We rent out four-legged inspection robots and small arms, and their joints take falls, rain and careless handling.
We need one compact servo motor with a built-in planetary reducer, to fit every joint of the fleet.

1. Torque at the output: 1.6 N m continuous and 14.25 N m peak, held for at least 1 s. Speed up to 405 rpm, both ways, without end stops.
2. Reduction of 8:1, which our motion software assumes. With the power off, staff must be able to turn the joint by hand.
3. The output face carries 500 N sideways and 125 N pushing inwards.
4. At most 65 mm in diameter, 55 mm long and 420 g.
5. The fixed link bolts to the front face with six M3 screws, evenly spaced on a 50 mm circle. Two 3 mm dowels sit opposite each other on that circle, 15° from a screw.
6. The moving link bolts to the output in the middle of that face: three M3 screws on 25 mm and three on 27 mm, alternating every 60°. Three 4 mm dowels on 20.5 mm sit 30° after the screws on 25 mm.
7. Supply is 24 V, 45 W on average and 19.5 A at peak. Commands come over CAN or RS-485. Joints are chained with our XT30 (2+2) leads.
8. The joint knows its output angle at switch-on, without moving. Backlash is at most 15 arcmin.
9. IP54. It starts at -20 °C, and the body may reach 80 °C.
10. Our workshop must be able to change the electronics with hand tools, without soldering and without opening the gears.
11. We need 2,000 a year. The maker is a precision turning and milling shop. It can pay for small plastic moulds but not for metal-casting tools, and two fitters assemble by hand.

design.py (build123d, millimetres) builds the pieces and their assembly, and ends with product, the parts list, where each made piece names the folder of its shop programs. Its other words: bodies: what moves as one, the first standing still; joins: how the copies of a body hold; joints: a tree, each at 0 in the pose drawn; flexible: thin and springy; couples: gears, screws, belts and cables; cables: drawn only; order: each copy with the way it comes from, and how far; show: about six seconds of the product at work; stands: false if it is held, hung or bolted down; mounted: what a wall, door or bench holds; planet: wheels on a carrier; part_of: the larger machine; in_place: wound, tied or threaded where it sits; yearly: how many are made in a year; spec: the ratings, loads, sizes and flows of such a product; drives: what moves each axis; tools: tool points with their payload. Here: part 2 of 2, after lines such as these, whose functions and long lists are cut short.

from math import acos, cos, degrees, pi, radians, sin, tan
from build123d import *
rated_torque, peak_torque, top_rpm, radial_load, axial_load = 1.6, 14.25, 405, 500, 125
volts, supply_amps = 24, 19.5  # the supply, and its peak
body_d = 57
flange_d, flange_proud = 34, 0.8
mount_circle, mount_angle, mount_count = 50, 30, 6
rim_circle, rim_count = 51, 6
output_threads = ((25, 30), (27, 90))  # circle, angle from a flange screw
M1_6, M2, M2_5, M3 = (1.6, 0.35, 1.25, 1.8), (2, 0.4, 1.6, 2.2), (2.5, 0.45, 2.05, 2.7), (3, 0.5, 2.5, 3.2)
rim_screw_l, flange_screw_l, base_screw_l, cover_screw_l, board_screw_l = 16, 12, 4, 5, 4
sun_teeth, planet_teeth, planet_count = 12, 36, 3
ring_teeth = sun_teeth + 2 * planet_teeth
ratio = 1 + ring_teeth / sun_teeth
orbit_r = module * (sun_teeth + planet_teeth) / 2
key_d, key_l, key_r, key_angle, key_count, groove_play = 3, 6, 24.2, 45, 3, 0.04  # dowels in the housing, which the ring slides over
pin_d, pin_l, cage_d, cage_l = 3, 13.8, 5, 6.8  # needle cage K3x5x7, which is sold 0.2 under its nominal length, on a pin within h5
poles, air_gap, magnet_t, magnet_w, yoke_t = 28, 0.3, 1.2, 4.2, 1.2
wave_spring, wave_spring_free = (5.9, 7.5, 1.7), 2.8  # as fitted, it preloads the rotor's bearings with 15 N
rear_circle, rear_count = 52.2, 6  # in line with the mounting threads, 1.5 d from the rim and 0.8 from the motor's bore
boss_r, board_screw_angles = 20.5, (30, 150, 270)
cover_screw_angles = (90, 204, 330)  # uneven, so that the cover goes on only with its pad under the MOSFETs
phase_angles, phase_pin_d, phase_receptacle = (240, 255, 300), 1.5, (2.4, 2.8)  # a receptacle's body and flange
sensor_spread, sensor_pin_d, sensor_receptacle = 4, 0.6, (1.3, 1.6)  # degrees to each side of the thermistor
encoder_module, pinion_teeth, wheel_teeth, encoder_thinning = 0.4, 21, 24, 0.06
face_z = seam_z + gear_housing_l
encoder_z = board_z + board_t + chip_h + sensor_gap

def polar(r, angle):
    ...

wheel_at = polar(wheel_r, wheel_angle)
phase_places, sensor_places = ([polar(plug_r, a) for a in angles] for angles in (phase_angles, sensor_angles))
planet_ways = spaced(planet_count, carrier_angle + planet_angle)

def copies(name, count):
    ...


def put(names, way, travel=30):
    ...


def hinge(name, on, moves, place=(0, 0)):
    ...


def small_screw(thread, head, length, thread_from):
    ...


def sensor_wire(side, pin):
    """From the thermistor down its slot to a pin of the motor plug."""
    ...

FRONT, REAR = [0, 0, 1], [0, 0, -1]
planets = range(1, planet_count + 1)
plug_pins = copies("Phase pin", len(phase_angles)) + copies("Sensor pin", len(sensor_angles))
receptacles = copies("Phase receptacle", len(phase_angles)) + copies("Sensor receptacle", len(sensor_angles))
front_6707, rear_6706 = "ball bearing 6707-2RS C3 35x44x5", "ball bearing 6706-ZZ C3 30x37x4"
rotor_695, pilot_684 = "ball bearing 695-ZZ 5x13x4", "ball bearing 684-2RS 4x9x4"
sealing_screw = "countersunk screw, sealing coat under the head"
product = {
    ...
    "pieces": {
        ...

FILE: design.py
        "Rotor magnet": {"bought": "arc magnet N45SH 15 x 4.2 x 1.2, nickel plated, north and south in turn", "material": "steel", "finish": "chrome", "grams": 0.56},
        "Pinion magnet": {"bought": "diametric magnet N35SH 5 x 1.5", "material": "steel", "finish": "chrome", "grams": 0.22},
        "Wheel magnet": {"bought": "diametric magnet N35SH 4 x 1", "material": "steel", "finish": "chrome", "grams": 0.09},
        "Thermistor": {"bought": "NTC thermistor 10k B3950, glass bead with leads", "material": "glass", "finish": "#c8641e plastic"},
        "Phase receptacle": {"bought": f"open-ended pin receptacle with spring clip for a {phase_pin_d} pin, 15 A, 45 A peak", "material": "brass C360", "finish": "gold"},
        "Sensor receptacle": {"bought": f"open-ended pin receptacle with spring clip for a {sensor_pin_d} pin, 3 A", "material": "brass C360", "finish": "gold"},
        "Encoder chip": {"bought": "MA732 magnetic encoder chip, 14 bit, 3.3 V", "finish": "black plastic", "grams": 0.03},
        "MOSFET": {"bought": "ISZ034N06LM5 MOSFET 60 V, 3.4 milliohm, 175 C", "finish": "black plastic", "grams": 0.04},
        "Bulk capacitor": {"bought": "SMD hybrid polymer capacitor 22 uF 63 V, 6.3 x 7.7, 125 C, 0.9 A ripple", "finish": "aluminium", "grams": 0.4},
        "Socket": {"bought": "XT30PW (2+2) right-angle through-hole socket, 15 A, 30 A peak", "material": "PA6", "finish": "black plastic", "grams": 1.8},
        "Front bearing inner": {"bought": front_6707, "material": "bearing steel 100Cr6", "finish": "steel", "grams": 5.5},
        "Front bearing outer": {"bought": front_6707, "material": "bearing steel 100Cr6", "finish": "blackened steel", "grams": 9.5},
        "Rear bearing inner": {"bought": rear_6706, "material": "bearing steel 100Cr6", "finish": "steel", "grams": 3},
        "Rear bearing outer": {"bought": rear_6706, "material": "bearing steel 100Cr6", "finish": "steel", "grams": 5},
        "Rotor bearing inner": {"bought": rotor_695, "material": "bearing steel 100Cr6", "finish": "steel", "grams": 0.7},
        "Rotor bearing outer": {"bought": rotor_695, "material": "bearing steel 100Cr6", "finish": "steel", "grams": 1.6},
        "Pilot bearing inner": {"bought": pilot_684, "material": "bearing steel 100Cr6", "finish": "steel", "grams": 0.3},
        "Pilot bearing outer": {"bought": pilot_684, "material": "bearing steel 100Cr6", "finish": "steel", "grams": 0.7},
        "Needle cage": {"bought": "needle roller bearing cage K3x5x7 TN", "material": "bearing steel 100Cr6", "finish": "steel", "grams": 0.3},
        "Thrust washer": {"bought": "hardened shim washer 3x7x0.2", "material": "spring steel", "finish": "steel"},
        "Planet pin": {"bought": f"hardened and ground pin NRB {pin_d}x{pin_l} G2, 0 to -0.002", "material": "bearing steel 100Cr6", "finish": "steel"},
        "Ring dowel": {"bought": f"ISO2338 {key_d}x{key_l}"},
        "Wave spring": {"bought": f"crest-to-crest wave spring for a bore of 8, free length {wave_spring_free}, 15 N at {wave_spring[2]}",
                        "material": "spring steel", "finish": "steel", "grams": 0.1},
        "Circlip": {"bought": "DIN 471 circlip 5x0.6", "material": "spring steel", "finish": "blackened steel", "flexible": True},
        # Rim screws, class 12.9 at 0.7 N m, and flange screws, plated class 12.9 at 1.8 N m, go in with threadlocker, which is not drawn
        "Rim screw": {"bought": f"ISO4762 M2.5x{rim_screw_l}", "finish": "blackened steel"},
        "Lock washer": {"bought": "split lock washer for M2.5 cap screws", "material": "spring steel", "finish": "blackened steel"},
        "Flange screw": {"bought": f"ISO4762 M3x{flange_screw_l}", "material": "alloy steel 42CrMo4", "finish": "nickel"},
        "Base screw": small_screw(M1_6, sealing_screw, base_screw_l, 0.5),
        "Cover screw": small_screw(M2, sealing_screw, cover_screw_l, 0.6),
        "Board screw": small_screw(M2, "low pan head screw", board_screw_l, 0),
    },
    "bodies": {
        "housing": ["Gear housing-1"],
        "carrier": ["Output flange-1", "Planet carrier-1", "Front bearing inner-1", "Rear bearing inner-1", "Pilot bearing outer-1",
                    *copies("Flange screw", planet_count), *copies("Planet pin", planet_count), *copies("Needle cage", planet_count),
                    *copies("Thrust washer", 2 * planet_count)],
        "rotor": ["Sun shaft-1", "Rotor hub-1", "Rotor yoke-1", *copies("Rotor magnet", poles), *copies("Rotor bearing inner", 2),
                  "Pilot bearing inner-1", "Wave spring-1", "Spring collar-1", "Circlip-1", "Encoder pinion-1", "Pinion magnet-1"],
        **{f"planet {k}": [f"Planet-{k}"] for k in planets},
        "encoder wheel": ["Encoder wheel-1", "Wheel magnet-1"],
    },
    "joins": [
        *[[dowel, "Gear housing-1", "press"] for dowel in copies("Ring dowel", key_count)],
        # Steel rings in aluminium seats slide in with retaining compound, which holds when the warm housing grows
        ["Ring gear-1", "Gear housing-1", "glue"], ["Front bearing outer-1", "Gear housing-1", "glue"], ["Rear bearing outer-1", "Motor housing-1", "glue"],
        ["Pilot bearing outer-1", "Output flange-1", "glue"],
        ["Front bearing inner-1", "Output flange-1", "press"], ["Rear bearing inner-1", "Planet carrier-1", "press"],
        *[[ring, "Stator base-1", "press"] for ring in copies("Rotor bearing outer", 2)],
        # These three rings are push fits that slide on the shaft, located by their own balls and the wave spring
        *[[ring, "Sun shaft-1", "press"] for ring in ("Pilot bearing inner-1", *copies("Rotor bearing inner", 2))],
        *[[pin, "Planet carrier-1", "press"] for pin in copies("Planet pin", planet_count)],
        ["Sun shaft-1", "Rotor hub-1", "press"], ["Rotor hub-1", "Rotor yoke-1", "press"],
        *[[magnet, "Rotor yoke-1", "glue"] for magnet in copies("Rotor magnet", poles)],
        ["Stator core-1", "Stator base-1", "glue"], ["Thermistor-1", "Stator winding-1", "glue"],
        ["Motor plug-1", "Stator base-1", "glue"],
        ["Encoder pinion-1", "Sun shaft-1", "press"], ["Encoder pin-1", "Stator base-1", "press"],
        ["Pinion magnet-1", "Encoder pinion-1", "glue"], ["Wheel magnet-1", "Encoder wheel-1", "glue"],
        *[[part, "Driver board-1", "solder"] for part in copies("MOSFET", 6) + copies("Encoder chip", 2) + copies("Socket", 2) + receptacles + ["Bulk capacitor-1"]],
        # Pad, gasket and tapes stick by their own backing, and are drawn unsqueezed
        ["Thermal pad-1", "Rear cover-1", "glue"], ["Cover gasket-1", "Rear cover-1", "glue"],
        *[[*pair, "glue"] for pair in zip(copies("Socket tape", 2), copies("Socket", 2))],
    ],
    "joints": [
        hinge("output", "housing", "carrier"),
        hinge("rotor", "housing", "rotor"),
        *[hinge(f"planet {k}", "carrier", f"planet {k}", polar(orbit_r, a)) for k, a in zip(planets, planet_ways)],
        {**hinge("encoder wheel", "housing", "encoder wheel"), "at": [*wheel_at, encoder_z]},
    ],
    # The rotor drives the output through the planets; the ratios are given from the output's side
    "couples": [
        *[{"follows": f"planet {k}", "drive": "output", "ratio": -ring_teeth / planet_teeth, "between": [f"Planet-{k}", "Ring gear-1"], "planet": True} for k in planets],
        {"follows": "rotor", "drive": "output", "ratio": ratio, "between": ["Sun shaft-1", "Planet-1"], "planet": True},
        {"follows": "encoder wheel", "drive": "rotor", "ratio": -pinion_teeth / wheel_teeth, "between": ["Encoder wheel-1", "Encoder pinion-1"]},
    ],
    "drives": [{"joint": "output", "by": ["Stator core-1", "Rotor yoke-1"], "rated": rated_torque, "peak": peak_torque, "speed": 6 * top_rpm, "brake": False}],
    # The payload is the rated axial load; on a lever of 100 mm the rated torque holds 1.6 kg
    "tools": [{"on": "Output flange-1", "at": [0, 0, face_z + flange_proud], "payload_kg": round(axial_load / 9.81, 1)}],
    # Rails:
    #   VM     24 V (12 to 40 V) from the robot, in at one XT30 (2+2) socket and on at the other; 19.5 A peak; its fuse is in the robot's harness
    #          Across it: seven 10 uF 100 V ceramics at the bridge, the 22 uF 63 V hybrid can and a 1500 W surge diode, which holds 16 A under the bridge's 60 V
    #          At 43 V the controller's comparator opens the bridge, so braking on an open supply turns into coasting
    #   3.3 V  from VM by the MAX15062A step-down, 0.3 A: controller, encoders, current amplifiers and bus transceivers
    # Motor: DRV8323S gate driver, six 60 V 3.4 milliohm MOSFETs at 40 kHz and three 0.5 milliohm Kelvin shunts; the three thick pins of the motor plug
    #   The winding makes 22.3 V at top speed, and 0.43 N m at the output for each ampere of crest, after 5% of gear loss; 0.39 at peak, where its teeth saturate
    #   Rated torque takes 3.7 A and 2 W of copper loss; peak torque 37 A (26 A rms) and 8.4 V when hot, and warms the copper by 20 K a second
    #   The controller sums the current's square, and ends a peak after 2 s, before the thermistors can follow; the sum starts from their reading
    # Rotor encoder: MA732 on the board under the pinion's magnet, its filter set to 0.26 ms for commutation, to SPI1 of the STM32G431; no cable
    # Output encoder: MA732 on the board under the wheel's magnet, to SPI3; no cable
    # The two angles together give the output's; calibration takes out each magnet's stray field at the other's chip
    # Winding thermistor: 10k divider to an analogue input; two white wires to the thin pins of the motor plug. A second lies on the board at the bridge
    # Bus: one pair runs through both sockets; links under the cover give it to CAN (as sold) or RS-485, and end it in 120 ohm on the last joint
    # There is no brake; the robot's stop button cuts VM, and the gate driver is off whenever the controller is
    "cables": [sensor_wire(side, pin) for side, pin in zip((-1, 1), sensor_places)],
    "order": [
        put("Gear housing-1", FRONT),
        put(copies("Ring dowel", key_count), REAR),
        {"group": "carrier", "steps": [
            put("Planet carrier-1", FRONT),
            put(copies("Planet pin", planet_count), FRONT),
            put(copies("Thrust washer", planet_count), FRONT),
            put(copies("Needle cage", planet_count), FRONT),
            put(copies("Planet", planet_count), FRONT),
            put(copies("Thrust washer", 2 * planet_count)[planet_count:], FRONT),
            put("Output flange-1", FRONT),
            put(copies("Flange screw", planet_count), FRONT),
            put(["Pilot bearing inner-1", "Pilot bearing outer-1"], FRONT),
            # Both output bearings are pressed on by their inner rings, in the open
            put(["Front bearing inner-1", "Front bearing outer-1"], FRONT),
            put(["Rear bearing inner-1", "Rear bearing outer-1"], REAR)]},
        put("@carrier", REAR),
        put("Ring gear-1", REAR),
        # Gears and needles get 1.5 g of grease, and both spigots with their faces a film of flange sealant; neither is drawn
        put("Motor housing-1", REAR),
        put(copies("Lock washer", rim_count), FRONT),
        put(copies("Rim screw", rim_count), FRONT),
        {"group": "motor", "steps": [
            put("Stator base-1", FRONT),
            put(["Rotor bearing inner-1", "Rotor bearing outer-1"], FRONT),
            put(["Rotor bearing inner-2", "Rotor bearing outer-2"], REAR),
            {"group": "stator", "steps": [put(["Stator core-1", "Stator winding-1", "Motor plug-1", *plug_pins], FRONT), put("Thermistor-1", FRONT)]},
            put("@stator", FRONT),
            {"group": "rotor", "steps": [
                put("Rotor hub-1", FRONT),
                put("Sun shaft-1", FRONT, 40),
                put("Rotor yoke-1", REAR),
                put(copies("Rotor magnet", poles), REAR)]},
            put("@rotor", FRONT),
            put("Wave spring-1", REAR),
            put("Spring collar-1", REAR),
            put("Circlip-1", REAR),
            put("Encoder pinion-1", REAR),
            put("Encoder wheel-1", REAR),
            put("Encoder pin-1", REAR),
            put(["Pinion magnet-1", "Wheel magnet-1"], REAR),
            {"group": "driver", "steps": [
                put("Driver board-1", FRONT),
                put(copies("MOSFET", 6) + receptacles, REAR),
                put([*copies("Encoder chip", 2), "Bulk capacitor-1"], FRONT),
                put(copies("Socket", 2), FRONT),
                {"put": copies("Socket tape", 2), "in_place": "wound"}]},
            put("@driver", REAR),
            put(copies("Board screw", len(board_screw_angles)), REAR)]},
        put("@motor", REAR, 50),
        put(copies("Base screw", rear_count), REAR),
        {"group": "cover", "steps": [put("Rear cover-1", FRONT), put(["Cover gasket-1", "Thermal pad-1"], FRONT)]},
        put("@cover", REAR),
        put(copies("Cover screw", len(cover_screw_angles)), REAR),
    ],
    # In use the fixed link holds it by the six threads in its front face
    "stands": False,
    "mounted": ["Gear housing-1"],
    "part_of": "robot arm or leg",
    "show": [{"move": {"output": 90}, "seconds": 1.2}, {"move": {"output": -90}, "seconds": 1.5}, {"move": {"output": 360}, "seconds": 2, "steady": True}, {"move": {"output": 0}, "seconds": 1.5}],
    "spec": {
        "size": [body_d, body_d, face_z + flange_proud], "grams": 371.5, "volts": volts, "watts": 45,
        "ip": 54,
        "mates": [["Gear housing-1", f"PCD {mount_circle}"], *[["Output flange-1", f"PCD {circle}"] for circle, _ in output_threads]],
        "loads": [{"on": "Output flange-1", "newtons": radial_load, "way": [1, 0, 0]}, {"on": "Output flange-1", "newtons": axial_load, "way": REAR},
                  {"joint": "output", "newton_metres": peak_torque}],
    },
}
